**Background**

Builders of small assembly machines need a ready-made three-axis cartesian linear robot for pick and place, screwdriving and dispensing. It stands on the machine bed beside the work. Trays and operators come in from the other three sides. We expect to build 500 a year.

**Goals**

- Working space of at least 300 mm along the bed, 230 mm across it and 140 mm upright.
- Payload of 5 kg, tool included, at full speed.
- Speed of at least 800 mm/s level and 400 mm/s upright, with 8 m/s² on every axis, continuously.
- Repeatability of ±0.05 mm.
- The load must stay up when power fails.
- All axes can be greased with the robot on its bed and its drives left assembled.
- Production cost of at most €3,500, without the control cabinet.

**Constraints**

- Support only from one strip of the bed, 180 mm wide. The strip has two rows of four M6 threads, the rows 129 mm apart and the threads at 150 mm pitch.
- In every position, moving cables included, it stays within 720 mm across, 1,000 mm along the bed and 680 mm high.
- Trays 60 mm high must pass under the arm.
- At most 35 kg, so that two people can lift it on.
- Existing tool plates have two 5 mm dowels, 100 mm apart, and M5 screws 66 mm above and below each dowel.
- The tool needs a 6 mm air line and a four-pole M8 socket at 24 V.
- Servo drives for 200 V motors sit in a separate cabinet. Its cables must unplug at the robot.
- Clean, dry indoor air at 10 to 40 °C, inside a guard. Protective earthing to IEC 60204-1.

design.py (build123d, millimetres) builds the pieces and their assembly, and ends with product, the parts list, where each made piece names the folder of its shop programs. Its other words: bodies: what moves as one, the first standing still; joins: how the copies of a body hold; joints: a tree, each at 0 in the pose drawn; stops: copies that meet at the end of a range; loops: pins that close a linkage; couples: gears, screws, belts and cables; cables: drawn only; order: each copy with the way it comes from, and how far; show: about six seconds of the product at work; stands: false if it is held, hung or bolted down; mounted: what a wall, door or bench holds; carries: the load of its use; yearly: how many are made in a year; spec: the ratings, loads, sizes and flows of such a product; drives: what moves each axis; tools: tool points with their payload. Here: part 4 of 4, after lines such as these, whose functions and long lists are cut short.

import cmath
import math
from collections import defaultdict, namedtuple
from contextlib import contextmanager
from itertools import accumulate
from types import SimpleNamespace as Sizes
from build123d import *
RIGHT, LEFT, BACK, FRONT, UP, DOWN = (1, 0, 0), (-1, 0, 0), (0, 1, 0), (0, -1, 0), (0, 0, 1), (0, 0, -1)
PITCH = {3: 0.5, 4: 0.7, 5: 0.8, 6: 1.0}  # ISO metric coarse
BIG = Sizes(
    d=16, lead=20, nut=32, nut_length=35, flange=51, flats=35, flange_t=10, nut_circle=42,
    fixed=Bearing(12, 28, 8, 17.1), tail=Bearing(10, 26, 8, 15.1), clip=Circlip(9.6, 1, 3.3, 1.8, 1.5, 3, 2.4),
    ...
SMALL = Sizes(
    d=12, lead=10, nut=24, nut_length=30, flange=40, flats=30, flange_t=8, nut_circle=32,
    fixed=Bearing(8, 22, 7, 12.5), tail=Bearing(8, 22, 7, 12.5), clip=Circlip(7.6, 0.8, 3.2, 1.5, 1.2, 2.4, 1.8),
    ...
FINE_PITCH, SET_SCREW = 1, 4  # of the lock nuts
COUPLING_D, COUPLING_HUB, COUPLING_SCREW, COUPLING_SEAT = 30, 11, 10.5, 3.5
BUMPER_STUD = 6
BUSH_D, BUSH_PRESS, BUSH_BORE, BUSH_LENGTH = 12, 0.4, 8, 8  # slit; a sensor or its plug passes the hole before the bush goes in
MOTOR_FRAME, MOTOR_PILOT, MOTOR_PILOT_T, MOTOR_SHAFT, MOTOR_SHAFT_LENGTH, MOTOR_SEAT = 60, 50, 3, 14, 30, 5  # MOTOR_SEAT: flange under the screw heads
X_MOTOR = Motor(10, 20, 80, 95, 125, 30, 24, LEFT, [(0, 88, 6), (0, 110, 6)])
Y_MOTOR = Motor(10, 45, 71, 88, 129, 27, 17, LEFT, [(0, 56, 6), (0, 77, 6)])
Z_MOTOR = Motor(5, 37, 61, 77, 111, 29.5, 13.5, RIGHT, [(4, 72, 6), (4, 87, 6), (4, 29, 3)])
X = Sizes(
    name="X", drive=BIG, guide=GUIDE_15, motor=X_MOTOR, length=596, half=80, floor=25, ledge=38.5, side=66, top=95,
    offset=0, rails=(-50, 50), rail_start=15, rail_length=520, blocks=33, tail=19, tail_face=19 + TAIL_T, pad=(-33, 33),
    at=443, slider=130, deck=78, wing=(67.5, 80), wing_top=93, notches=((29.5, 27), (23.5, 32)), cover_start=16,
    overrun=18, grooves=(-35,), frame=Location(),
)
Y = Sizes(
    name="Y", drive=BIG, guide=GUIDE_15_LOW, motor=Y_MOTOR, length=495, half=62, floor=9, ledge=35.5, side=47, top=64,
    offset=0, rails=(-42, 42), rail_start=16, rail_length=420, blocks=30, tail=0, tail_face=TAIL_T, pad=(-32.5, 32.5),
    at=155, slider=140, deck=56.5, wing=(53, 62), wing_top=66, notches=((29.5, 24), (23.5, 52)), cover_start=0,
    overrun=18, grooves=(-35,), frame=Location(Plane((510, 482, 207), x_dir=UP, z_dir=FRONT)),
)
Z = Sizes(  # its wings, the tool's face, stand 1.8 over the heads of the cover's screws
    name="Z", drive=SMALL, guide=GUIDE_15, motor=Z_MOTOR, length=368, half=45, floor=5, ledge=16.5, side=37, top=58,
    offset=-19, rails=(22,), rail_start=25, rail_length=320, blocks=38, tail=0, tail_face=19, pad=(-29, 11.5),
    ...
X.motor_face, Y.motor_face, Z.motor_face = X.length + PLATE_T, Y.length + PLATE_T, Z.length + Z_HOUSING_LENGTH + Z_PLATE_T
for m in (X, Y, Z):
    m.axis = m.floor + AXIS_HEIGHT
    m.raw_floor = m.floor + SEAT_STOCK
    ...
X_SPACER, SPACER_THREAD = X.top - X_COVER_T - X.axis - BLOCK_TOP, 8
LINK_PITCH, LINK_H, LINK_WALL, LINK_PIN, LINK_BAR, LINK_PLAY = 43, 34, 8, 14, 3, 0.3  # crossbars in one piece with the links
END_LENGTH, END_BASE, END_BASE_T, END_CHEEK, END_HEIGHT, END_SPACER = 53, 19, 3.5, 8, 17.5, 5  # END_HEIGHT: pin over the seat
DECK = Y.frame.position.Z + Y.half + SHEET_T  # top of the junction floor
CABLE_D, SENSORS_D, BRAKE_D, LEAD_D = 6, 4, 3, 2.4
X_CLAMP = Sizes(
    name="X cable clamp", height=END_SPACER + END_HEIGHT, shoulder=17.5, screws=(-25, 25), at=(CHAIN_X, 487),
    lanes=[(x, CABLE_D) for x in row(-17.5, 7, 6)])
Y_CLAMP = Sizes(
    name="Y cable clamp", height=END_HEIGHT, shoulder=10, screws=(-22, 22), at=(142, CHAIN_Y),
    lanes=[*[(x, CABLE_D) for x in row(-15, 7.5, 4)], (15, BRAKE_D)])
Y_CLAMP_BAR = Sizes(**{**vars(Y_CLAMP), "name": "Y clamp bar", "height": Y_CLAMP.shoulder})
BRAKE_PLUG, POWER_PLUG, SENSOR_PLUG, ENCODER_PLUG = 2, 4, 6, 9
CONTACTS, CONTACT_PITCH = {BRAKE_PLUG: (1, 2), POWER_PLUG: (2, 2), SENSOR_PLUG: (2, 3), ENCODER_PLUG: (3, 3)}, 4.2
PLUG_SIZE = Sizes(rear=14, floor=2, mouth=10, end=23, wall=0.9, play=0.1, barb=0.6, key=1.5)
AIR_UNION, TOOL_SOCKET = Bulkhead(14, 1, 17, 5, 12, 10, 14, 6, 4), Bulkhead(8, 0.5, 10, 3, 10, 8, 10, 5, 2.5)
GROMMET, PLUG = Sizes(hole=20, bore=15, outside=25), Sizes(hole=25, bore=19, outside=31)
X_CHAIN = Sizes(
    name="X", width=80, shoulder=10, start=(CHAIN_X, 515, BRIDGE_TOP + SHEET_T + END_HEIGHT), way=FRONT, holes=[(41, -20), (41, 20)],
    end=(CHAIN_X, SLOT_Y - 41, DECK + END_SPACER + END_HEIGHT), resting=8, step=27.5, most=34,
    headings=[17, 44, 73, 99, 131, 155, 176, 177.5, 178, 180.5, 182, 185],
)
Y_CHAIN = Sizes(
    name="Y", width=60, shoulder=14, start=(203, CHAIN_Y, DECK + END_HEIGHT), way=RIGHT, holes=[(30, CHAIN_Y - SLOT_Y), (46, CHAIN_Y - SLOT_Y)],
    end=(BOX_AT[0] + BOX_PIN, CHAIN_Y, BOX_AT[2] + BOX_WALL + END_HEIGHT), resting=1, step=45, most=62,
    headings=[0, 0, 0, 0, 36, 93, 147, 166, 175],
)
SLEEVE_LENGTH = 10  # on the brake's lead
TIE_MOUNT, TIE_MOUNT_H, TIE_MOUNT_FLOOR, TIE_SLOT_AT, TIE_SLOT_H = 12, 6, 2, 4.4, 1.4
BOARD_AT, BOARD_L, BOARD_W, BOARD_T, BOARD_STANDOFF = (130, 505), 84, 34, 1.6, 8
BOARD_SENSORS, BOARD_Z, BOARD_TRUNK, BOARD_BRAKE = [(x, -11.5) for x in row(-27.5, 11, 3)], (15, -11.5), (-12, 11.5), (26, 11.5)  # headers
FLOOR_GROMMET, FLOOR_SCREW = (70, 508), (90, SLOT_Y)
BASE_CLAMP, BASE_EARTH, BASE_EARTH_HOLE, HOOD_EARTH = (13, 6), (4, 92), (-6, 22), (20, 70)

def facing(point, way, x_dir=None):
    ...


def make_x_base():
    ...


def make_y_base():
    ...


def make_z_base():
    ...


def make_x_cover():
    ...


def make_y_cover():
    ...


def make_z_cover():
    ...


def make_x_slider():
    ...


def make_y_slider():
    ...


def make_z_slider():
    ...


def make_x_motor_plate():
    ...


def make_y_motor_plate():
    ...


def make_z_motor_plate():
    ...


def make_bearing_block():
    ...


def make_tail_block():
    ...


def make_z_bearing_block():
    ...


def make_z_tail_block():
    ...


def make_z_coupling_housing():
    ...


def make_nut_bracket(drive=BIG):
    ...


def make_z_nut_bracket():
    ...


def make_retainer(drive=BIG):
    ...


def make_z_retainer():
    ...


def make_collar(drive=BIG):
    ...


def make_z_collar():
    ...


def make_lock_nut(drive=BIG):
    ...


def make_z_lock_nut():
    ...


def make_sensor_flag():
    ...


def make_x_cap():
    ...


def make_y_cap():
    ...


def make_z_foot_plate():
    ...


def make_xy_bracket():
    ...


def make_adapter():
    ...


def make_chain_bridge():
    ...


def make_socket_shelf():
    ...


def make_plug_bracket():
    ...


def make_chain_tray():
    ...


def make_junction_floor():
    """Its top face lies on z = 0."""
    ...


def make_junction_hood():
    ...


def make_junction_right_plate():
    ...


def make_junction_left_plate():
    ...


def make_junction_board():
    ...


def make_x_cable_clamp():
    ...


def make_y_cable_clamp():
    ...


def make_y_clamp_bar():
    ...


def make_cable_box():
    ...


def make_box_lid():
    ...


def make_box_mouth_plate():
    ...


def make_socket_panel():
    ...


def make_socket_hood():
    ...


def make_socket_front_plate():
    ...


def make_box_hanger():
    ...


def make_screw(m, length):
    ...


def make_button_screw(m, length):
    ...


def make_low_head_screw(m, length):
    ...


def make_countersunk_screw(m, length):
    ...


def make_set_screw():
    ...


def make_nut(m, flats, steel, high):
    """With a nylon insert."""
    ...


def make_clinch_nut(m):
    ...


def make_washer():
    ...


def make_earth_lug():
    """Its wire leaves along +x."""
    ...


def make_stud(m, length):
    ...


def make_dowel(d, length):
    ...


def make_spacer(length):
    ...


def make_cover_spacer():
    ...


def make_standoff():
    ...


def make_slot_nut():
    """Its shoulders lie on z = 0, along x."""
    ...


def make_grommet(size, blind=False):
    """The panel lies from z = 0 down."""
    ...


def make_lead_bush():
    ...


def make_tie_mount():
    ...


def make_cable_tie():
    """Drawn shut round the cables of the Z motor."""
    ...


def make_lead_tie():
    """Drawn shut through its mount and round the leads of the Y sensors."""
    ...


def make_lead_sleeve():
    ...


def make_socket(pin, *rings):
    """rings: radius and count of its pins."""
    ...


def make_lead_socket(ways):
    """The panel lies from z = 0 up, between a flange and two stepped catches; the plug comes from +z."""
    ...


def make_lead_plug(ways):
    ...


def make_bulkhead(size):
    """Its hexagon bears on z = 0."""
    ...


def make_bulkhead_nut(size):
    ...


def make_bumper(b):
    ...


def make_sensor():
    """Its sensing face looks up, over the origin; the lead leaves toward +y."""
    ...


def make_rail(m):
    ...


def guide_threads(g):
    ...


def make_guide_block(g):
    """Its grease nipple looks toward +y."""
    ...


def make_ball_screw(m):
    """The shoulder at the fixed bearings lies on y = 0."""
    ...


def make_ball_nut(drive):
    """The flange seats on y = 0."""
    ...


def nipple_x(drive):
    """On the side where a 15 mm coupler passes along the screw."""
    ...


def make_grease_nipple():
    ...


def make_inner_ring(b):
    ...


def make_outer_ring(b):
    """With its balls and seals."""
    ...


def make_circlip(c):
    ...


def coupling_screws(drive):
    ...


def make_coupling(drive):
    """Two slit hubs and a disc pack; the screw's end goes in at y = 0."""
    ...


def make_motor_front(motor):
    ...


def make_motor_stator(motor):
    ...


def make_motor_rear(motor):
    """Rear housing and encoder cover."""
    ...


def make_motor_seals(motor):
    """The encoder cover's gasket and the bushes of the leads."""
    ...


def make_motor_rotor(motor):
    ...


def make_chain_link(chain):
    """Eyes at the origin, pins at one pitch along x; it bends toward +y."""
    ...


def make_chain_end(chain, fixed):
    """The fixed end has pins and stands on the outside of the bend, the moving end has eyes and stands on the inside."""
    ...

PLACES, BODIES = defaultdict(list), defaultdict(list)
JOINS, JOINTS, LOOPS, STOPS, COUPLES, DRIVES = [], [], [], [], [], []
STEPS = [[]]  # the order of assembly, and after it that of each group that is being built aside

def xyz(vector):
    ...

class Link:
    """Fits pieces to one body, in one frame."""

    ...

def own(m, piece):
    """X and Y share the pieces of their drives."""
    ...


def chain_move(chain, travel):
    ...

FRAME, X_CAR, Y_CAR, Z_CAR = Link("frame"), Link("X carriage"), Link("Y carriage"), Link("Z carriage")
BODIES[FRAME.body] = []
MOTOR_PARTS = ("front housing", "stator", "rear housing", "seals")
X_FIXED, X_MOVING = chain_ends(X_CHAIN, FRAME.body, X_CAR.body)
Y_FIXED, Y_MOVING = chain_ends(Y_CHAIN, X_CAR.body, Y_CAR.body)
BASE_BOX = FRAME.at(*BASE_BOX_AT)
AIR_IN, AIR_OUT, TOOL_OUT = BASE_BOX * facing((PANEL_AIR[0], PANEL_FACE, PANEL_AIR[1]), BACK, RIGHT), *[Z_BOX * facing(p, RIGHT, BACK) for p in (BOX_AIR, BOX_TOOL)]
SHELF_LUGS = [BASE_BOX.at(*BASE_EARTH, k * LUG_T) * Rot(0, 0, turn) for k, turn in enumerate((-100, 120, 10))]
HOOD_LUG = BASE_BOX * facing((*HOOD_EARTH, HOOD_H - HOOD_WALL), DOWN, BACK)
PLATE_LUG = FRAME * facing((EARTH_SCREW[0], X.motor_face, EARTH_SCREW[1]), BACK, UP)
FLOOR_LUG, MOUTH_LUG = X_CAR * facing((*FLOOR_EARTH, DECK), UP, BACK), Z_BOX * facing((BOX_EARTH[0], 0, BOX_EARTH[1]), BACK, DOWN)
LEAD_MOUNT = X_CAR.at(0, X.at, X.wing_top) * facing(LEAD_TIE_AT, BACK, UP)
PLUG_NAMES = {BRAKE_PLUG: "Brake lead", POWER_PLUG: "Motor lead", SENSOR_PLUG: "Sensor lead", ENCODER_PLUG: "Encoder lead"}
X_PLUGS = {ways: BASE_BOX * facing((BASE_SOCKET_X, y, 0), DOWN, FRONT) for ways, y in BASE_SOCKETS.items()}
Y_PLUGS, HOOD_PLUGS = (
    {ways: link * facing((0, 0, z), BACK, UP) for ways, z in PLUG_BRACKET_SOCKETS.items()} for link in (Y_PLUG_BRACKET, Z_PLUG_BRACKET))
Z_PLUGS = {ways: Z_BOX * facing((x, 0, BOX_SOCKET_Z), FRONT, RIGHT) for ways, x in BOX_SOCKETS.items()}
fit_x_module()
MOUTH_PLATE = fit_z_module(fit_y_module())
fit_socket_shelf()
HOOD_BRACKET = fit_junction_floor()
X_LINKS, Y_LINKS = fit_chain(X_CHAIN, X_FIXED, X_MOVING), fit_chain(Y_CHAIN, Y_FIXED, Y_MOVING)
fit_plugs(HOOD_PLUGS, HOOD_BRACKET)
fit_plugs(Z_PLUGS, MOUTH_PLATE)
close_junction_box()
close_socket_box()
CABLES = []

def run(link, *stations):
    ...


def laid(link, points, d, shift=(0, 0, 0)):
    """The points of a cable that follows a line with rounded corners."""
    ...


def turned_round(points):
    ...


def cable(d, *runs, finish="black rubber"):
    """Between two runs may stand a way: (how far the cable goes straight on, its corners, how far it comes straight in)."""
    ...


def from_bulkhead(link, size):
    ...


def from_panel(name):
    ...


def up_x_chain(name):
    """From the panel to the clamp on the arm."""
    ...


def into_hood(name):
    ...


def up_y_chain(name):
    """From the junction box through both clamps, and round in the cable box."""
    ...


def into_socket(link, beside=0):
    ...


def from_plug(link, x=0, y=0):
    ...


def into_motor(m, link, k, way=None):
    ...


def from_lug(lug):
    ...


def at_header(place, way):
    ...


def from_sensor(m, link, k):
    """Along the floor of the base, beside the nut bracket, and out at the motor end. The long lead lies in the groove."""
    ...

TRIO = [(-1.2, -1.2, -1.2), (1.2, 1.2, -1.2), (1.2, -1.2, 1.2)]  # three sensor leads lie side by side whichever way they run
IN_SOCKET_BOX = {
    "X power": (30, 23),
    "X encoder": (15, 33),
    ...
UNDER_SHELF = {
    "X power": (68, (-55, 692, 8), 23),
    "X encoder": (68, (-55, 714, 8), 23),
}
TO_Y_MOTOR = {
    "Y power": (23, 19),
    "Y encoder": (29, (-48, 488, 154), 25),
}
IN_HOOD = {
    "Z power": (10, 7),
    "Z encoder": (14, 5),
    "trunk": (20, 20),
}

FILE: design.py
IN_CABLE_BOX = {
    "Z power": (20, 53),
    "Z encoder": (20, 53),
    "air": (26, 2),
    "signals": (20, 53),
    "brake": (11, 44),
    "tool": (12, 10),
}
EARTH_WAYS = {
    "socket": (12, 12),
    "hood": (10, (24, 703, 133), 20),
    "shelf": (10, (-15, 650, 108), 9),
    "plate": (8, 15),
    "floor": (10, (57, 498, 280), 8),
    "mouth": (8, (284, 425, 401), 10),
}
EARTH_BESIDE = -4.5  # where an earth lead leaves a motor lead's socket, beside the cable
TO_BOARD = {
    0: (5, (87, 502, 284), (89, 495, 297), 9),
    1: (8, (86, 512, 282), (99, 499, 292), 12),
    2: (8, (84, 510, 284), (104, 503, 297), 9),
}
AIR_TUBE, GREY, EARTH = "black plastic", "grey plastic", "#9ac22a plastic"
SLEEVE_AT, SLEEVE_WAY = Vector(371, 375.3, 529.5), Vector(0.2, 0.15, 1).normalized()
Z_MOTOR_RUNS = [
    [((366, 434, 446), (3, -0.5, 3)), ((387, 417.5, 489), (0, -0.55, 1)), ((379.5, 385, 546), (-0.35, -0.5, 1))],
    [((368, 448, 446), (3, -0.9, 2.8)), ((392, 427, 483), (0.1, -0.45, 1)), ((389, 408, 519), (-0.2, -0.55, 1)), ((381, 391, 549.5), (-0.35, -0.5, 1))],
    [((354, 478, 441), (2, -1.8, 1.2)), ((372, 447, 466), (0.6, -1.2, 1)), ((381, 421, 495), (0.1, -0.65, 1)), ((381, 401, 526), (-0.15, -0.6, 1)),
     ((373.5, 384, 545), (-0.3, -1, 0)), (SLEEVE_AT + SLEEVE_WAY * SLEEVE_LENGTH, -SLEEVE_WAY), (SLEEVE_AT, -SLEEVE_WAY)]]

# Motors: power and encoder
for k, (kind, ways) in enumerate((("power", POWER_PLUG), ("encoder", ENCODER_PLUG))):
    x, y, z = (f"{axis} {kind}" for axis in "XYZ")
    cable(CABLE_D, from_panel(x), IN_SOCKET_BOX[x], into_socket(X_PLUGS[ways]))
    cable(CABLE_D, from_plug(X_PLUGS[ways]), UNDER_SHELF[x], into_motor(X, FRAME, k))
    cable(CABLE_D, *up_x_chain(y), into_socket(Y_PLUGS[ways]))
    cable(CABLE_D, from_plug(Y_PLUGS[ways]), TO_Y_MOTOR[y], into_motor(Y, X_CAR, k))
    cable(CABLE_D, *up_x_chain(z), into_hood(z), IN_HOOD[z], into_socket(HOOD_PLUGS[ways]))
    cable(CABLE_D, from_plug(HOOD_PLUGS[ways]), *up_y_chain(z), into_socket(Z_PLUGS[ways]))
    cable(CABLE_D, from_plug(Z_PLUGS[ways]), run(Y_CAR, *Z_MOTOR_RUNS[k]), into_motor(Z, Y_CAR, k, (-1, 0.8, 0.5)))

# The trunk to the board, and from there the brake, the Z sensors' and the tool's signals; air for the tool
cable(CABLE_D, *up_x_chain("trunk"), into_hood("trunk"), IN_HOOD["trunk"], at_header(BOARD_TRUNK, DOWN))
cable(BRAKE_D, at_header(BOARD_BRAKE, UP), *up_y_chain("brake"), into_socket(Z_PLUGS[BRAKE_PLUG]))
cable(BRAKE_D, from_plug(Z_PLUGS[BRAKE_PLUG]), run(Y_CAR, *Z_MOTOR_RUNS[2]), into_motor(Z, Y_CAR, 2, (-1, -0.5, 0)))
cable(CABLE_D, at_header(BOARD_Z, UP), *up_y_chain("signals"), into_socket(Z_PLUGS[SENSOR_PLUG], -1.5))
cable(BRAKE_D, from_bulkhead(TOOL_OUT, TOOL_SOCKET), IN_CABLE_BOX["tool"], into_socket(Z_PLUGS[SENSOR_PLUG], 3.5))
cable(CABLE_D, *up_x_chain("air"), into_hood("air"), *up_y_chain("air"), turned_round(from_bulkhead(AIR_OUT, AIR_UNION)), finish=AIR_TUBE)
for name, how, place in (("Lead sleeve", "threaded", facing(SLEEVE_AT, SLEEVE_WAY)), ("Cable tie", "tied", facing((380.25, 388, 547.75), (-0.35, -0.5, 1), (0.2, 1, 0.57)))):
    STEPS[0].append({"put": Y_CAR.stand(name, place), "in_place": how})

# Sensors: those of X and Z end in a plug, those of Y on the board
cable(SENSORS_D, from_panel("X sensors"), IN_SOCKET_BOX["X sensors"], into_socket(X_PLUGS[SENSOR_PLUG]))
IN_TIE = LEAD_MOUNT.point(0, 0, TIE_MOUNT_H + LEAD_D)
for k, shift in enumerate(TRIO):
    for m, link, plug in ((X, FRAME, X_PLUGS[SENSOR_PLUG]), (Z, Y_CAR, Z_PLUGS[SENSOR_PLUG])):
        lead, beside = from_sensor(m, link, k), Link(link.body, m.frame).way(shift)
        first, last, out = Vector(lead[-1][1]) - beside, plug.point(0, 0, PLUG_SIZE.end), plug.way(UP)
        end = last - out * beside.dot(out)
        cable(LEAD_D, lead, laid(link, [first, first + Vector(BACK) * 12, last + out * 29, end], LEAD_D, beside), finish=GREY)

    lead, beside = from_sensor(Y, X_CAR, k), Link(X_CAR.body, Y.frame).way(shift)
    x, y, z = Vector(lead[-1][1]) - beside
    behind_post = [(-30, y, z), (-30, 458, IN_TIE.Z), (-30, IN_TIE.Y, IN_TIE.Z), (FLOOR_GROMMET[0], IN_TIE.Y, IN_TIE.Z), (*FLOOR_GROMMET, 230), (*FLOOR_GROMMET, DECK + 2)]
    cable(LEAD_D, lead, laid(X_CAR, [(x, y, z), *behind_post], LEAD_D, beside), TO_BOARD[k], at_header(BOARD_SENSORS[k], DOWN), finish=GREY)
STEPS[0].append({"put": LEAD_MOUNT.stand("Lead tie"), "in_place": "tied"})

# Earth: from the power socket to the stud on the shelf, and from there to the hood and to the X motor plate
to_plate, to_socket, to_hood = map(from_lug, SHELF_LUGS)
through_shelf = run(BASE_BOX, *[((*BASE_EARTH_HOLE, z), DOWN) for z in (0, -BUSH_LENGTH)])
cable(LEAD_D, to_socket, EARTH_WAYS["socket"], turned_round(from_panel("earth")), finish=EARTH)
cable(LEAD_D, to_hood, EARTH_WAYS["hood"], turned_round(from_lug(HOOD_LUG)), finish=EARTH)
cable(LEAD_D, to_plate, EARTH_WAYS["shelf"], through_shelf, EARTH_WAYS["plate"], turned_round(from_lug(PLATE_LUG)), finish=EARTH)
# Junction box and cable box: each from its own stud to the earth contact of the Z motor's socket in it
for name, lug, plugs in (("floor", FLOOR_LUG, HOOD_PLUGS), ("mouth", MOUTH_LUG, Z_PLUGS)):
    cable(LEAD_D, from_lug(lug), EARTH_WAYS[name], into_socket(plugs[POWER_PLUG], EARTH_BESIDE), finish=EARTH)


def copies(name, piece):
    return [place * piece for place in PLACES[name]]


if __name__ == "__main__":
    assembly = Compound(children=[
        *copies("X base", make_x_base()),  # X base

        *copies("X cover", make_x_cover()),  # X cover
        *copies("X slider", make_x_slider()),  # X slider
        *copies("X motor plate", make_x_motor_plate()),  # X motor plate
        *copies("X cap", make_x_cap()),  # X cap
        *copies("Y base", make_y_base()),  # Y base
        *copies("Y cover", make_y_cover()),  # Y cover
        *copies("Y slider", make_y_slider()),  # Y slider
        *copies("Y motor plate", make_y_motor_plate()),  # Y motor plate
        *copies("Y cap", make_y_cap()),  # Y cap
        *copies("Z base", make_z_base()),  # Z base
        *copies("Z cover", make_z_cover()),  # Z cover
        *copies("Z slider", make_z_slider()),  # Z slider
        *copies("Z motor plate", make_z_motor_plate()),  # Z motor plate
        *copies("Z coupling housing", make_z_coupling_housing()),  # Z coupling housing
        *copies("Z foot plate", make_z_foot_plate()),  # Z foot plate
        *copies("Bearing block", make_bearing_block()),  # Bearing block
        *copies("Tail block", make_tail_block()),  # Tail block
        *copies("Nut bracket", make_nut_bracket()),  # Nut bracket
        *copies("Retainer", make_retainer()),  # Retainer
        *copies("Collar", make_collar()),  # Collar
        *copies("Lock nut", make_lock_nut()),  # Lock nut
        *copies("Z bearing block", make_z_bearing_block()),  # Z bearing block
        *copies("Z tail block", make_z_tail_block()),  # Z tail block
        *copies("Z nut bracket", make_z_nut_bracket()),  # Z nut bracket
        *copies("Z retainer", make_z_retainer()),  # Z retainer
        *copies("Z collar", make_z_collar()),  # Z collar
        *copies("Z lock nut", make_z_lock_nut()),  # Z lock nut
        *copies("Sensor flag", make_sensor_flag()),  # Sensor flag
        *copies("XY bracket", make_xy_bracket()),  # XY bracket
        *copies("Adapter", make_adapter()),  # Adapter
        *copies("Chain bridge", make_chain_bridge()),  # Chain bridge
        *copies("Chain tray", make_chain_tray()),  # Chain tray
        *copies("Junction floor", make_junction_floor()),  # Junction floor
        *copies("Junction hood", make_junction_hood()),  # Junction hood
        *copies("Junction left plate", make_junction_left_plate()),  # Junction left plate
        *copies("Junction right plate", make_junction_right_plate()),  # Junction right plate
        *copies("Junction board", make_junction_board()),  # Junction board
        *copies("X cable clamp", make_x_cable_clamp()),  # X cable clamp
        *copies("Y cable clamp", make_y_cable_clamp()),  # Y cable clamp
        *copies("Y clamp bar", make_y_clamp_bar()),  # Y clamp bar
        *copies("Plug bracket", make_plug_bracket()),  # Plug bracket
        *copies("Socket shelf", make_socket_shelf()),  # Socket shelf
        *copies("Cable box", make_cable_box()),  # Cable box
        *copies("Box lid", make_box_lid()),  # Box lid
        *copies("Box mouth plate", make_box_mouth_plate()),  # Box mouth plate
        *copies("Socket panel", make_socket_panel()),  # Socket panel
        *copies("Socket hood", make_socket_hood()),  # Socket hood
        *copies("Socket front plate", make_socket_front_plate()),  # Socket front plate
        *copies("Box hanger", make_box_hanger()),  # Box hanger
        *copies("X rail", make_rail(X)),  # X rail
        *copies("X guide block", make_guide_block(X.guide)),  # X guide block
        *copies("X ball screw", make_ball_screw(X)),  # X ball screw
        *copies("X ball nut", make_ball_nut(X.drive)),  # X ball nut
        *copies("X motor front housing", make_motor_front(X_MOTOR)),  # X motor front housing
        *copies("X motor stator", make_motor_stator(X_MOTOR)),  # X motor stator
        *copies("X motor rear housing", make_motor_rear(X_MOTOR)),  # X motor rear housing
        *copies("X motor seals", make_motor_seals(X_MOTOR)),  # X motor seals
        *copies("X motor rotor", make_motor_rotor(X_MOTOR)),  # X motor rotor
        *copies("Y rail", make_rail(Y)),  # Y rail
        *copies("Y guide block", make_guide_block(Y.guide)),  # Y guide block
        *copies("Y ball screw", make_ball_screw(Y)),  # Y ball screw
        *copies("Y ball nut", make_ball_nut(Y.drive)),  # Y ball nut
        *copies("Y motor front housing", make_motor_front(Y_MOTOR)),  # Y motor front housing
        *copies("Y motor stator", make_motor_stator(Y_MOTOR)),  # Y motor stator
        *copies("Y motor rear housing", make_motor_rear(Y_MOTOR)),  # Y motor rear housing
        *copies("Y motor seals", make_motor_seals(Y_MOTOR)),  # Y motor seals
        *copies("Y motor rotor", make_motor_rotor(Y_MOTOR)),  # Y motor rotor
        *copies("Z rail", make_rail(Z)),  # Z rail
        *copies("Z guide block", make_guide_block(Z.guide)),  # Z guide block
        *copies("Z ball screw", make_ball_screw(Z)),  # Z ball screw
        *copies("Z ball nut", make_ball_nut(Z.drive)),  # Z ball nut
        *copies("Z motor front housing", make_motor_front(Z_MOTOR)),  # Z motor front housing
        *copies("Z motor stator", make_motor_stator(Z_MOTOR)),  # Z motor stator
        *copies("Z motor rear housing", make_motor_rear(Z_MOTOR)),  # Z motor rear housing
        *copies("Z motor seals", make_motor_seals(Z_MOTOR)),  # Z motor seals
        *copies("Z motor rotor", make_motor_rotor(Z_MOTOR)),  # Z motor rotor
        *copies("Fixed bearing inner ring", make_inner_ring(BIG.fixed)),  # Fixed bearing inner ring
        *copies("Fixed bearing outer ring", make_outer_ring(BIG.fixed)),  # Fixed bearing outer ring
        *copies("Tail bearing inner ring", make_inner_ring(BIG.tail)),  # Tail bearing inner ring
        *copies("Tail bearing outer ring", make_outer_ring(BIG.tail)),  # Tail bearing outer ring
        *copies("Circlip", make_circlip(BIG.clip)),  # Circlip
        *copies("Coupling", make_coupling(BIG)),  # Coupling
        *copies("Z fixed bearing inner ring", make_inner_ring(SMALL.fixed)),  # Z fixed bearing inner ring
        *copies("Z fixed bearing outer ring", make_outer_ring(SMALL.fixed)),  # Z fixed bearing outer ring
        *copies("Z tail bearing inner ring", make_inner_ring(SMALL.tail)),  # Z tail bearing inner ring
        *copies("Z tail bearing outer ring", make_outer_ring(SMALL.tail)),  # Z tail bearing outer ring
        *copies("Z circlip", make_circlip(SMALL.clip)),  # Z circlip
        *copies("Z coupling", make_coupling(SMALL)),  # Z coupling
        *copies("X chain link", make_chain_link(X_CHAIN)),  # X chain link
        *copies("X chain fixed end", make_chain_end(X_CHAIN, True)),  # X chain fixed end
        *copies("X chain moving end", make_chain_end(X_CHAIN, False)),  # X chain moving end
        *copies("Y chain link", make_chain_link(Y_CHAIN)),  # Y chain link
        *copies("Y chain fixed end", make_chain_end(Y_CHAIN, True)),  # Y chain fixed end
        *copies("Y chain moving end", make_chain_end(Y_CHAIN, False)),  # Y chain moving end
        *copies("Sensor", make_sensor()),  # Sensor
        *copies("Bumper", make_bumper(BIG.bumper)),  # Bumper
        *copies("X bumper", make_bumper(X.bumper)),  # X bumper
        *copies("Z bumper", make_bumper(SMALL.bumper)),  # Z bumper
        *copies("Grease nipple", make_grease_nipple()),  # Grease nipple
        *copies("Grommet", make_grommet(GROMMET)),  # Grommet
        *copies("Blind grommet", make_grommet(PLUG, True)),  # Blind grommet
        *copies("Lead grommet", make_lead_bush()),  # Lead grommet
        *copies("Lead sleeve", make_lead_sleeve()),  # Lead sleeve
        *copies("Cable tie", make_cable_tie()),  # Cable tie
        *copies("Lead tie", make_lead_tie()),  # Lead tie
        *copies("Tie mount", make_tie_mount()),  # Tie mount
        *copies("Power socket", make_socket(1.6, (8.5, 8), (3, 3))),  # Power socket
        *copies("Signal socket", make_socket(1, (9.5, 17), (6, 11), (2.4, 4))),  # Signal socket
        *copies("Motor lead socket", make_lead_socket(POWER_PLUG)),  # Motor lead socket
        *copies("Motor lead plug", make_lead_plug(POWER_PLUG)),  # Motor lead plug
        *copies("Encoder lead socket", make_lead_socket(ENCODER_PLUG)),  # Encoder lead socket
        *copies("Encoder lead plug", make_lead_plug(ENCODER_PLUG)),  # Encoder lead plug
        *copies("Sensor lead socket", make_lead_socket(SENSOR_PLUG)),  # Sensor lead socket
        *copies("Sensor lead plug", make_lead_plug(SENSOR_PLUG)),  # Sensor lead plug
        *copies("Brake lead socket", make_lead_socket(BRAKE_PLUG)),  # Brake lead socket
        *copies("Brake lead plug", make_lead_plug(BRAKE_PLUG)),  # Brake lead plug
        *copies("Air union", make_bulkhead(AIR_UNION)),  # Air union
        *copies("Air union nut", make_bulkhead_nut(AIR_UNION)),  # Air union nut
        *copies("Tool socket", make_bulkhead(TOOL_SOCKET)),  # Tool socket
        *copies("Tool socket nut", make_bulkhead_nut(TOOL_SOCKET)),  # Tool socket nut
        *copies("Standoff", make_standoff()),  # Standoff
        *copies("Cover spacer", make_cover_spacer()),  # Cover spacer
        *copies("Chain spacer", make_spacer(END_SPACER)),  # Chain spacer
        *copies("Slot nut", make_slot_nut()),  # Slot nut
        *copies("Dowel 4x10", make_dowel(4, 10)),  # Dowel 4x10
        *copies("Dowel 4x12", make_dowel(4, 12)),  # Dowel 4x12
        *copies("Dowel 6x16", make_dowel(6, 16)),  # Dowel 6x16
        *copies("Stud M3x10", make_stud(3, 10)),  # Stud M3x10
        *copies("Stud M4x12", make_stud(4, 12)),  # Stud M4x12
        *copies("Stud M4x35", make_stud(4, 35)),  # Stud M4x35
        *copies("Nut M3", make_nut(3, 5.5, 2.4, 4)),  # Nut M3
        *copies("Nut M4", make_nut(4, 7, 3.2, 5)),  # Nut M4
        *copies("Clinch nut M3", make_clinch_nut(3)),  # Clinch nut M3
        *copies("Clinch nut M4", make_clinch_nut(4)),  # Clinch nut M4
        *copies("Washer", make_washer()),  # Washer
        *copies("Earth lug", make_earth_lug()),  # Earth lug
        *copies("Set screw", make_set_screw()),  # Set screw
        *copies("Screw M3x5", make_screw(3, 5)),  # Screw M3x5
        *copies("Screw M3x8", make_screw(3, 8)),  # Screw M3x8
        *copies("Screw M3x10", make_screw(3, 10)),  # Screw M3x10
        *copies("Screw M3x12", make_screw(3, 12)),  # Screw M3x12
        *copies("Screw M4x8", make_screw(4, 8)),  # Screw M4x8
        *copies("Screw M4x10", make_screw(4, 10)),  # Screw M4x10
        *copies("Screw M4x12", make_screw(4, 12)),  # Screw M4x12
        *copies("Screw M4x16", make_screw(4, 16)),  # Screw M4x16
        *copies("Screw M4x20", make_screw(4, 20)),  # Screw M4x20
        *copies("Screw M4x35", make_screw(4, 35)),  # Screw M4x35
        *copies("Screw M4x45", make_screw(4, 45)),  # Screw M4x45
        *copies("Screw M5x12", make_screw(5, 12)),  # Screw M5x12
        *copies("Screw M5x14", make_screw(5, 14)),  # Screw M5x14
        *copies("Screw M6x16", make_screw(6, 16)),  # Screw M6x16
        *copies("Screw M6x20", make_screw(6, 20)),  # Screw M6x20
        *copies("Screw M6x35", make_screw(6, 35)),  # Screw M6x35
        *copies("Screw M6x50", make_screw(6, 50)),  # Screw M6x50
        *copies("Button screw M3x5", make_button_screw(3, 5)),  # Button screw M3x5
        *copies("Button screw M3x8", make_button_screw(3, 8)),  # Button screw M3x8
        *copies("Button screw M4x8", make_button_screw(4, 8)),  # Button screw M4x8
        *copies("Button screw M4x10", make_button_screw(4, 10)),  # Button screw M4x10
        *copies("Button screw M5x8", make_button_screw(5, 8)),  # Button screw M5x8
        *copies("Low head screw M5x12", make_low_head_screw(5, 12)),  # Low head screw M5x12
        *copies("Countersunk screw M4x10", make_countersunk_screw(4, 10)),  # Countersunk screw M4x10
    ])

# ---------------------------------------------------------------- the product

EXTRUDED, PLATE, STEEL_SHEET, LIGHT_SHEET = "aluminium 6063-T6", "aluminium 6061-T6", "steel DC01", "aluminium 5052-H32"
ANODISED, BLUE_GREY, BLACK = "aluminium", "#86a2b4", "#1c1c1e"


def made(material, finish, *names):
    return {name: {"folder": name.lower().replace(" ", "_"), "material": material, "finish": finish} for name in names}


def thread(male, d, start, end, pitch=None):
    return {"male": male, "d": d, "pitch": pitch or PITCH[d], "from": xyz(start), "to": xyz(end)}


def bought(name, material, finish, grams, *threads, **more):
    return {"bought": name, "material": material, "finish": finish, "grams": grams, "threads": list(threads), **more}


def standard(name):
    return {"bought": name, "finish": "zinc steel"}


def module_units(m, guide, rail_grams, block_grams, screw_grams, nut_grams, motor, motor_grams, housing):
    g, d, guide = m.guide, m.drive, f"{guide}, {m.rail_length} long, with grease nipples"
    screw = f"ball screw and nut {d.d} x {d.lead}, thread {m.thread} long"
    finishes = (housing, "#3a332b paint" if m is not X else housing, housing, "black rubber", "ground steel")
    materials = ("aluminium A380", "electrical steel M400-50A", "aluminium A380", "rubber NBR", "steel C45")
    return {
        f"{m.name} rail": bought(guide, "hardened steel", "ground steel", rail_grams),
        f"{m.name} guide block": bought(guide, "hardened steel", "ground steel", block_grams, *[
            thread(False, g.screw, (x, y, g.height), (x, y, g.height - g.deep)) for x, y in guide_threads(g)]),
        f"{m.name} ball screw": bought(screw, "hardened steel", "ground steel", screw_grams, thread(True, d.fixed.bore, (0, d.journal, 0), (0, d.journal - d.thread - 1.5, 0), FINE_PITCH)),
        f"{m.name} ball nut": bought(screw, "hardened steel", "ground steel", nut_grams, thread(False, 6, (nipple_x(d), -d.flange_t, 0), (nipple_x(d), 6.5 - d.flange_t, 0))),
        **{f"{m.name} motor {part}": bought(motor, material, finish, grams)
           for part, material, finish, grams in zip((*MOTOR_PARTS, "rotor"), materials, finishes, motor_grams)},
    }


def drive_units(m, fixed, tail, ring_grams, bumper_grams):
    d = m.drive
    return {
        **{own(m, f"fixed bearing {ring} ring"): bought(fixed, "bearing steel 100Cr6", "ground steel", grams) for ring, grams in zip(("inner", "outer"), ring_grams)},
        **{own(m, f"tail bearing {ring} ring"): {"bought": tail} for ring in ("inner", "outer")},
        own(m, "circlip"): bought(f"shaft circlip DIN 471 {d.tail.bore} x {d.clip.thick}, groove {d.clip.groove} x {d.clip.thick + 0.1:g}", "spring steel", "blackened steel", 0.3, flexible=True),
        own(m, "bumper"): bought(f"urethane bumper {d.bumper.d} x {d.bumper.length}, 90 Shore A, on an M4 stud", "TPU", "#c98a2b plastic", bumper_grams,
                                 thread(True, 4, (0, 0, -BUMPER_STUD), (0, 0, 0))),
        own(m, "coupling"): bought(f"clamping disc coupling {COUPLING_D} x {d.coupling_length}, bores {d.end} and {MOTOR_SHAFT}, 4 N m", "aluminium 7075-T6", "aluminium", 52, *[
            thread(False, 3, (x, y, -0.5), (x, y, -10)) for x, y, _ in coupling_screws(d)]),
    }


def chain_units(chain, grams):
    size = f"pitch {LINK_PITCH}, {chain.width} x {LINK_H}"
    ends = {f"{chain.name} chain {end} end": bought(f"cable chain {end} end, {size}", "PA6-GF30", f"{BLACK} plastic", grams) for end in ("fixed", "moving")}
    if chain is Y_CHAIN:  # the pivot's screw sits in a brass insert
        ends["Y chain fixed end"]["threads"] = [thread(False, 5, (0, 0, chain.width / 2), (0, 0, chain.width / 2 - LINK_WALL))]
    return {f"{chain.name} chain link": bought(f"cable chain link, {size}", "PA6-GF30", f"{BLACK} plastic", grams), **ends}


def plug_units():
    return {f"{name} {part}": bought(f"latching {ways}-way connector, pitch {CONTACT_PITCH}, 600 V 9 A, keyed {what}", "PA6", "#e9e6dc plastic", round(0.45 * ways + 0.6, 1))
            for ways, name in PLUG_NAMES.items() for part, what in (("socket", "panel socket"), ("plug", "cable plug"))}


def bulkhead_units(name, size, sold_as, grams):
    return {
        name: bought(sold_as, "brass", "nickel", grams, thread(True, size.d, (0, 0, -size.thread), (0, 0, 0), size.pitch)),
        f"{name} nut": bought(f"thin nut M{size.d} x {size.pitch}, {size.flats} across flats", "brass", "nickel", grams / 7, thread(False, size.d, (0, 0, 0), (0, 0, size.nut), size.pitch)),
    }


def show():
    """Starts and ends as drawn, with the X slider at its bearing block."""
    lift, here, steps = 138, (0, 0), []
    for x, y in ((-318, 198), (-170, -55), (0, 0)):
        parts = round(math.dist(here, (x, y)) / 16)
        steps.append({"move": {"Z": lift}, "seconds": 0.5})
        for k in range(1, parts + 1):
            at_x, at_y = (round(a + (b - a) * k / parts, 2) for a, b in zip(here, (x, y)))
            steps.append({"move": {"X": at_x, "Y": at_y, **chain_move(X_CHAIN, at_x), **chain_move(Y_CHAIN, at_y)}, "seconds": 0.06, "steady": True})
        steps.append({"move": {"Z": 0}, "seconds": 0.5})
        here = (x, y)
    return steps


product = {
    "name": "Three-axis cartesian linear robot",
    "yearly": 500,
    "pieces": {
        **made(EXTRUDED, ANODISED, *[f"{m} {piece}" for m in "XYZ" for piece in ("base", "cover", "slider")], "Junction hood", "Socket hood", "Cable box"),
        **made(PLATE, ANODISED, "X motor plate", "Y motor plate", "Z motor plate", "Z coupling housing", "Adapter",
               *[own(m, piece) for m in (X, Z) for piece in ("bearing block", "tail block", "nut bracket")]),
        **made("steel C45", "blackened steel", *[own(m, piece) for m in (X, Z) for piece in ("retainer", "collar", "lock nut")]),
        **made("aluminium A356", "#9a9896 paint", "XY bracket"),  # A356-T6, heat treated before it is milled
        **made("ABS", f"{BLUE_GREY} plastic", "X cap", "Y cap"),
        **made(STEEL_SHEET, f"{BLUE_GREY} paint", "Chain bridge"),
        **made(LIGHT_SHEET, f"{BLUE_GREY} paint", "Z foot plate"),
        **made("structural steel S355", f"{BLUE_GREY} paint", "Box hanger"),
        **made("structural steel S355", "zinc steel", "Socket shelf"),
        **made(LIGHT_SHEET, ANODISED, "Chain tray"),
        **made(STEEL_SHEET, "zinc steel", "Sensor flag", "Junction floor", "Plug bracket", "Socket panel", "Socket front plate"),
        **made(STEEL_SHEET, f"{BLACK} paint", "Junction left plate", "Junction right plate", "Box lid", "Box mouth plate"),
        **made("acetal (POM)", "#e6dfc6 plastic", X_CLAMP.name, Y_CLAMP.name, Y_CLAMP_BAR.name),
        **made("FR4", "green plastic", "Junction board"),
        **module_units(X, "profile rail and carriage 15, standard, 11.4 kN", 754, 180, 790, 228,
                       "AC servo motor 60 frame, 400 W, 200 V 2.8 A, 3000 rpm, 17 bit encoder", (150, 860, 210, 10, 170), f"{BLACK} paint"),
        **module_units(Y, "miniature profile rail 15 with carriages, 4.61 kN", 445, 59, 660, 228,
                       "AC servo motor 60 frame, 200 W, 200 V 1.6 A, 3000 rpm, 17 bit encoder", (220, 370, 230, 10, 170), "aluminium"),
        **module_units(Z, "profile rail and carriage 15, standard, 11.4 kN", 464, 180, 300, 110,
                       "AC servo motor 60 frame, 200 W, 200 V 1.6 A, 3000 rpm, 17 bit encoder, brake 24 V 7 W", (580, 400, 240, 10, 150), "aluminium"),
        **drive_units(X, "angular contact ball bearing 7001, 12 x 28 x 8, sealed, matched", "BEARING 6000", (6, 15), 5),
        **drive_units(Z, "angular contact ball bearing 708, 8 x 22 x 7, sealed, matched", "BEARING 608", (4, 8), 1.5),
        "X bumper": bought(f"urethane bumper {X.bumper.d} x {X.bumper.length}, 80 Shore A, on an M4 stud", "TPU", "#c98a2b plastic", 9,
                           thread(True, 4, (0, 0, -BUMPER_STUD), (0, 0, 0))),
        **chain_units(X_CHAIN, 36),
        **chain_units(Y_CHAIN, 31),
        **plug_units(),
        **bulkhead_units("Air union", AIR_UNION, "push-in bulkhead union for 6 mm air tube, M14 x 1, 10 bar", 21),
        **bulkhead_units("Tool socket", TOOL_SOCKET, "M8 panel socket, 4 poles, IEC 61076-2-104, 30 V 4 A", 7),
        **{name: standard(f"ISO4762 {name.split()[-1]}") for name in PLACES if name.startswith("Screw")},
        **{name: standard(f"ISO7380 {name.split()[-1]}") for name in PLACES if name.startswith("Button screw")},
        **{name: standard(f"ISO10511 {name.split()[-1]}") for name in PLACES if name.startswith("Nut M")},
        **{name: standard(f"CLINCH {name.split()[-1]}") for name in PLACES if name.startswith("Clinch nut")},
        **{name: standard(f"STUD {name.split()[-1]}") for name in PLACES if name.startswith("Stud")},
        "Countersunk screw M4x10": standard("ISO10642 M4x10"),
        "Low head screw M5x12": bought("socket screw M5 x 12, extra low head 9 x 1.5, steel", "steel", "zinc steel", 2.2, thread(True, 5, (0, 0, -12), (0, 0, 0))),
        "Washer": standard("ISO7089 M4"),
        "Set screw": bought(f"brass-tipped set screw M3 x {SET_SCREW}", "steel", "blackened steel", 0.2, thread(True, 3, (0, 0, -SET_SCREW), (0, 0, 0))),
        "Earth lug": bought("bare crimp ring terminal M4, 0.5-1.5 mm2", "copper, tinned", "tin", 0.6),
        "Dowel 4x10": bought("hardened dowel pin 4 m6 x 10, steel, ISO 8734", "hardened steel, 60 HRC", "ground steel", 1),
        "Dowel 4x12": bought("hardened dowel pin 4 m6 x 12, steel, ISO 8734", "hardened steel, 60 HRC", "ground steel", 1.2),
        "Dowel 6x16": bought("hardened dowel pin 6 m6 x 16, steel, ISO 8734", "hardened steel, 60 HRC", "ground steel", 3.5),
        "Slot nut": bought("T-slot nut for profile, slot 5, M4, drop-in with ball, steel", "steel", "zinc steel", 2.4, thread(False, 4, (0, 0, 0.8), (0, 0, -3.7))),
        "Cover spacer": bought(f"steel hexagon spacer M4, male and female, {X_SPACER} long", "steel", "zinc steel", 4.5, thread(True, 4, (0, 0, -SPACER_THREAD), (0, 0, 0)),
                               thread(False, 4, (0, 0, X_SPACER), (0, 0, X_SPACER - SPACER_THREAD - 1))),
        "Chain spacer": bought(f"aluminium round spacer M4 x {END_SPACER}, plain, outside 8", "aluminium", "aluminium", 0.5),
        "Standoff": bought("brass hexagon spacer, 8 long, tapped M3 through", "brass", "brass", 1.4,
                           *[thread(False, 3, (0, 0, z), (0, 0, BOARD_STANDOFF / 2)) for z in (0, BOARD_STANDOFF)]),
        "Grease nipple": bought("straight cone grease nipple, M6 x 1", "steel", "zinc steel", 3, thread(True, 6, (0, 0, -5.5), (0, 0, 0))),
        "Sensor": bought("flat inductive proximity sensor 8 x 23, 2.5 mm, NPN, 24 V 15 mA, with lead", "PBT-GF30", "#2c2c30 plastic", 3),
        "Grommet": bought("slit rubber grommet for a 20 mm hole, 20 x 15, 2 mm panel", "rubber EPDM", "black rubber", 1.5, flexible=True),
        "Blind grommet": bought("rubber grommet, blind, for a 25 mm hole, 25 x 19, 2 mm panel", "rubber EPDM", "black rubber", 2.8, flexible=True),
        "Lead grommet": bought(f"slit push-in rubber grommet sleeve {BUSH_D} x {BUSH_BORE}, {BUSH_LENGTH} long", "rubber EPDM", "black rubber", 0.7),
        "Lead sleeve": bought("yellow marker sleeve, bore 3", "PVC", "#e8d534 plastic", 0.1, flexible=True),
        "Cable tie": bought("nylon cable tie, 2.5 wide", "PA6", f"{BLACK} plastic", 0.2, flexible=True),
        "Lead tie": bought("nylon cable tie, 2.5 wide", "PA6", f"{BLACK} plastic", 0.2, flexible=True),
        "Tie mount": bought("cable tie mount 12 x 12, screw M3, nylon", "PA6", "#e6dfc6 plastic", 0.6),
        "Power socket": bought("bayonet panel socket MIL-C-26482, insert 18-11, 11 pins, 600 V 13 A", "aluminium", "#4d5040 paint", 32),
        "Signal socket": bought("bayonet panel socket MIL-C-26482, insert 18-32, 32 pins, 7.5 A", "aluminium", "#4d5040 paint", 32),
    },
    "bodies": dict(BODIES),
    # Nuts have nylon inserts; screws in tapped metal go in with threadlocker, but for those of the ABS caps and the earth lug.
    "joins": JOINS,
    # Each axis runs from bumper to bumper; from full speed its drive stops it between a limit sensor and the bumpers. The robot
    # works inside a guard. To grease a module its cover comes off (that of X slides out at the tail), which bares all its nipples.
    "joints": JOINTS,
    "stops": STOPS,
    "loops": LOOPS,
    "couples": COUPLES,
    "drives": DRIVES,
    "tools": [{"on": "Z slider-1", "at": xyz(Link("", Z.frame).point(0, Z.at, Z.wing_top)), "payload_kg": 5}],
    # Rails, all from the controller's cabinet. Its stop relay has the drives brake to rest and drops the Z brake, and only then
    # takes their torque off (stop category 1); without power they short the motors' windings:
    #   motor phases, 200 V PWM, by nine pins of the power socket: X 2.8 A (8.4 peak), Y and Z 1.6 A (4.8 peak), each from
    #     its own servo drive, which trips on overload, by a 4 x 0.5 cable and the motor lead's plug
    #   earth, by its other two pins: by 1 mm2 leads to the stud on the zinc-plated shelf, which carries the zinc-plated panel, and
    #     from there to the hood's own stud and the X motor plate; by each motor's earth core to its module, whose threads are left bare;
    #     from the Z motor's earth core to the studs in the junction floor and the box mouth plate, and from these to the hood, the
    #     cable box and their end plates by their screws, whose seats and threads are left bare
    #   encoders, 5 V 0.1 A each, by twelve pins of the signal socket: each to its drive by a shielded cable of two pairs and its plug
    #   24 V 0.5 A, by the signal socket: the three X sensors (15 mA each) by five pins and their plug; the six of Y and Z by eight
    #     cores of the trunk and the junction board with its fuse; each to an input of the controller
    #   Z brake, 24 V 0.3 A through two contacts in the cabinet, one in each pole, so that no single short keeps it released: by two
    #     cores of the trunk that nothing else uses, the board with its 33 V suppressor, and the brake lead
    #   tool: four cores of the trunk (24 V, 0.5 A each) to the M8 socket, and a 6 mm air tube, 6 bar, to the union beside it, on the
    #     cable box; from there the tool's own coiled leads span the Z stroke
    "cables": CABLES,
    "order": STEPS[0],
    "show": show(),
    "carries": [{"on": ["Z slider-1"], "newtons": 80}],  # 8 kg, at reduced acceleration
    "stands": False,
    "mounted": ["X base-1"],
    "spec": {
        "grams": 30000,
        "loads": [{"joint": drive["joint"], "newtons": drive["peak"]} for drive in DRIVES],
    },
}
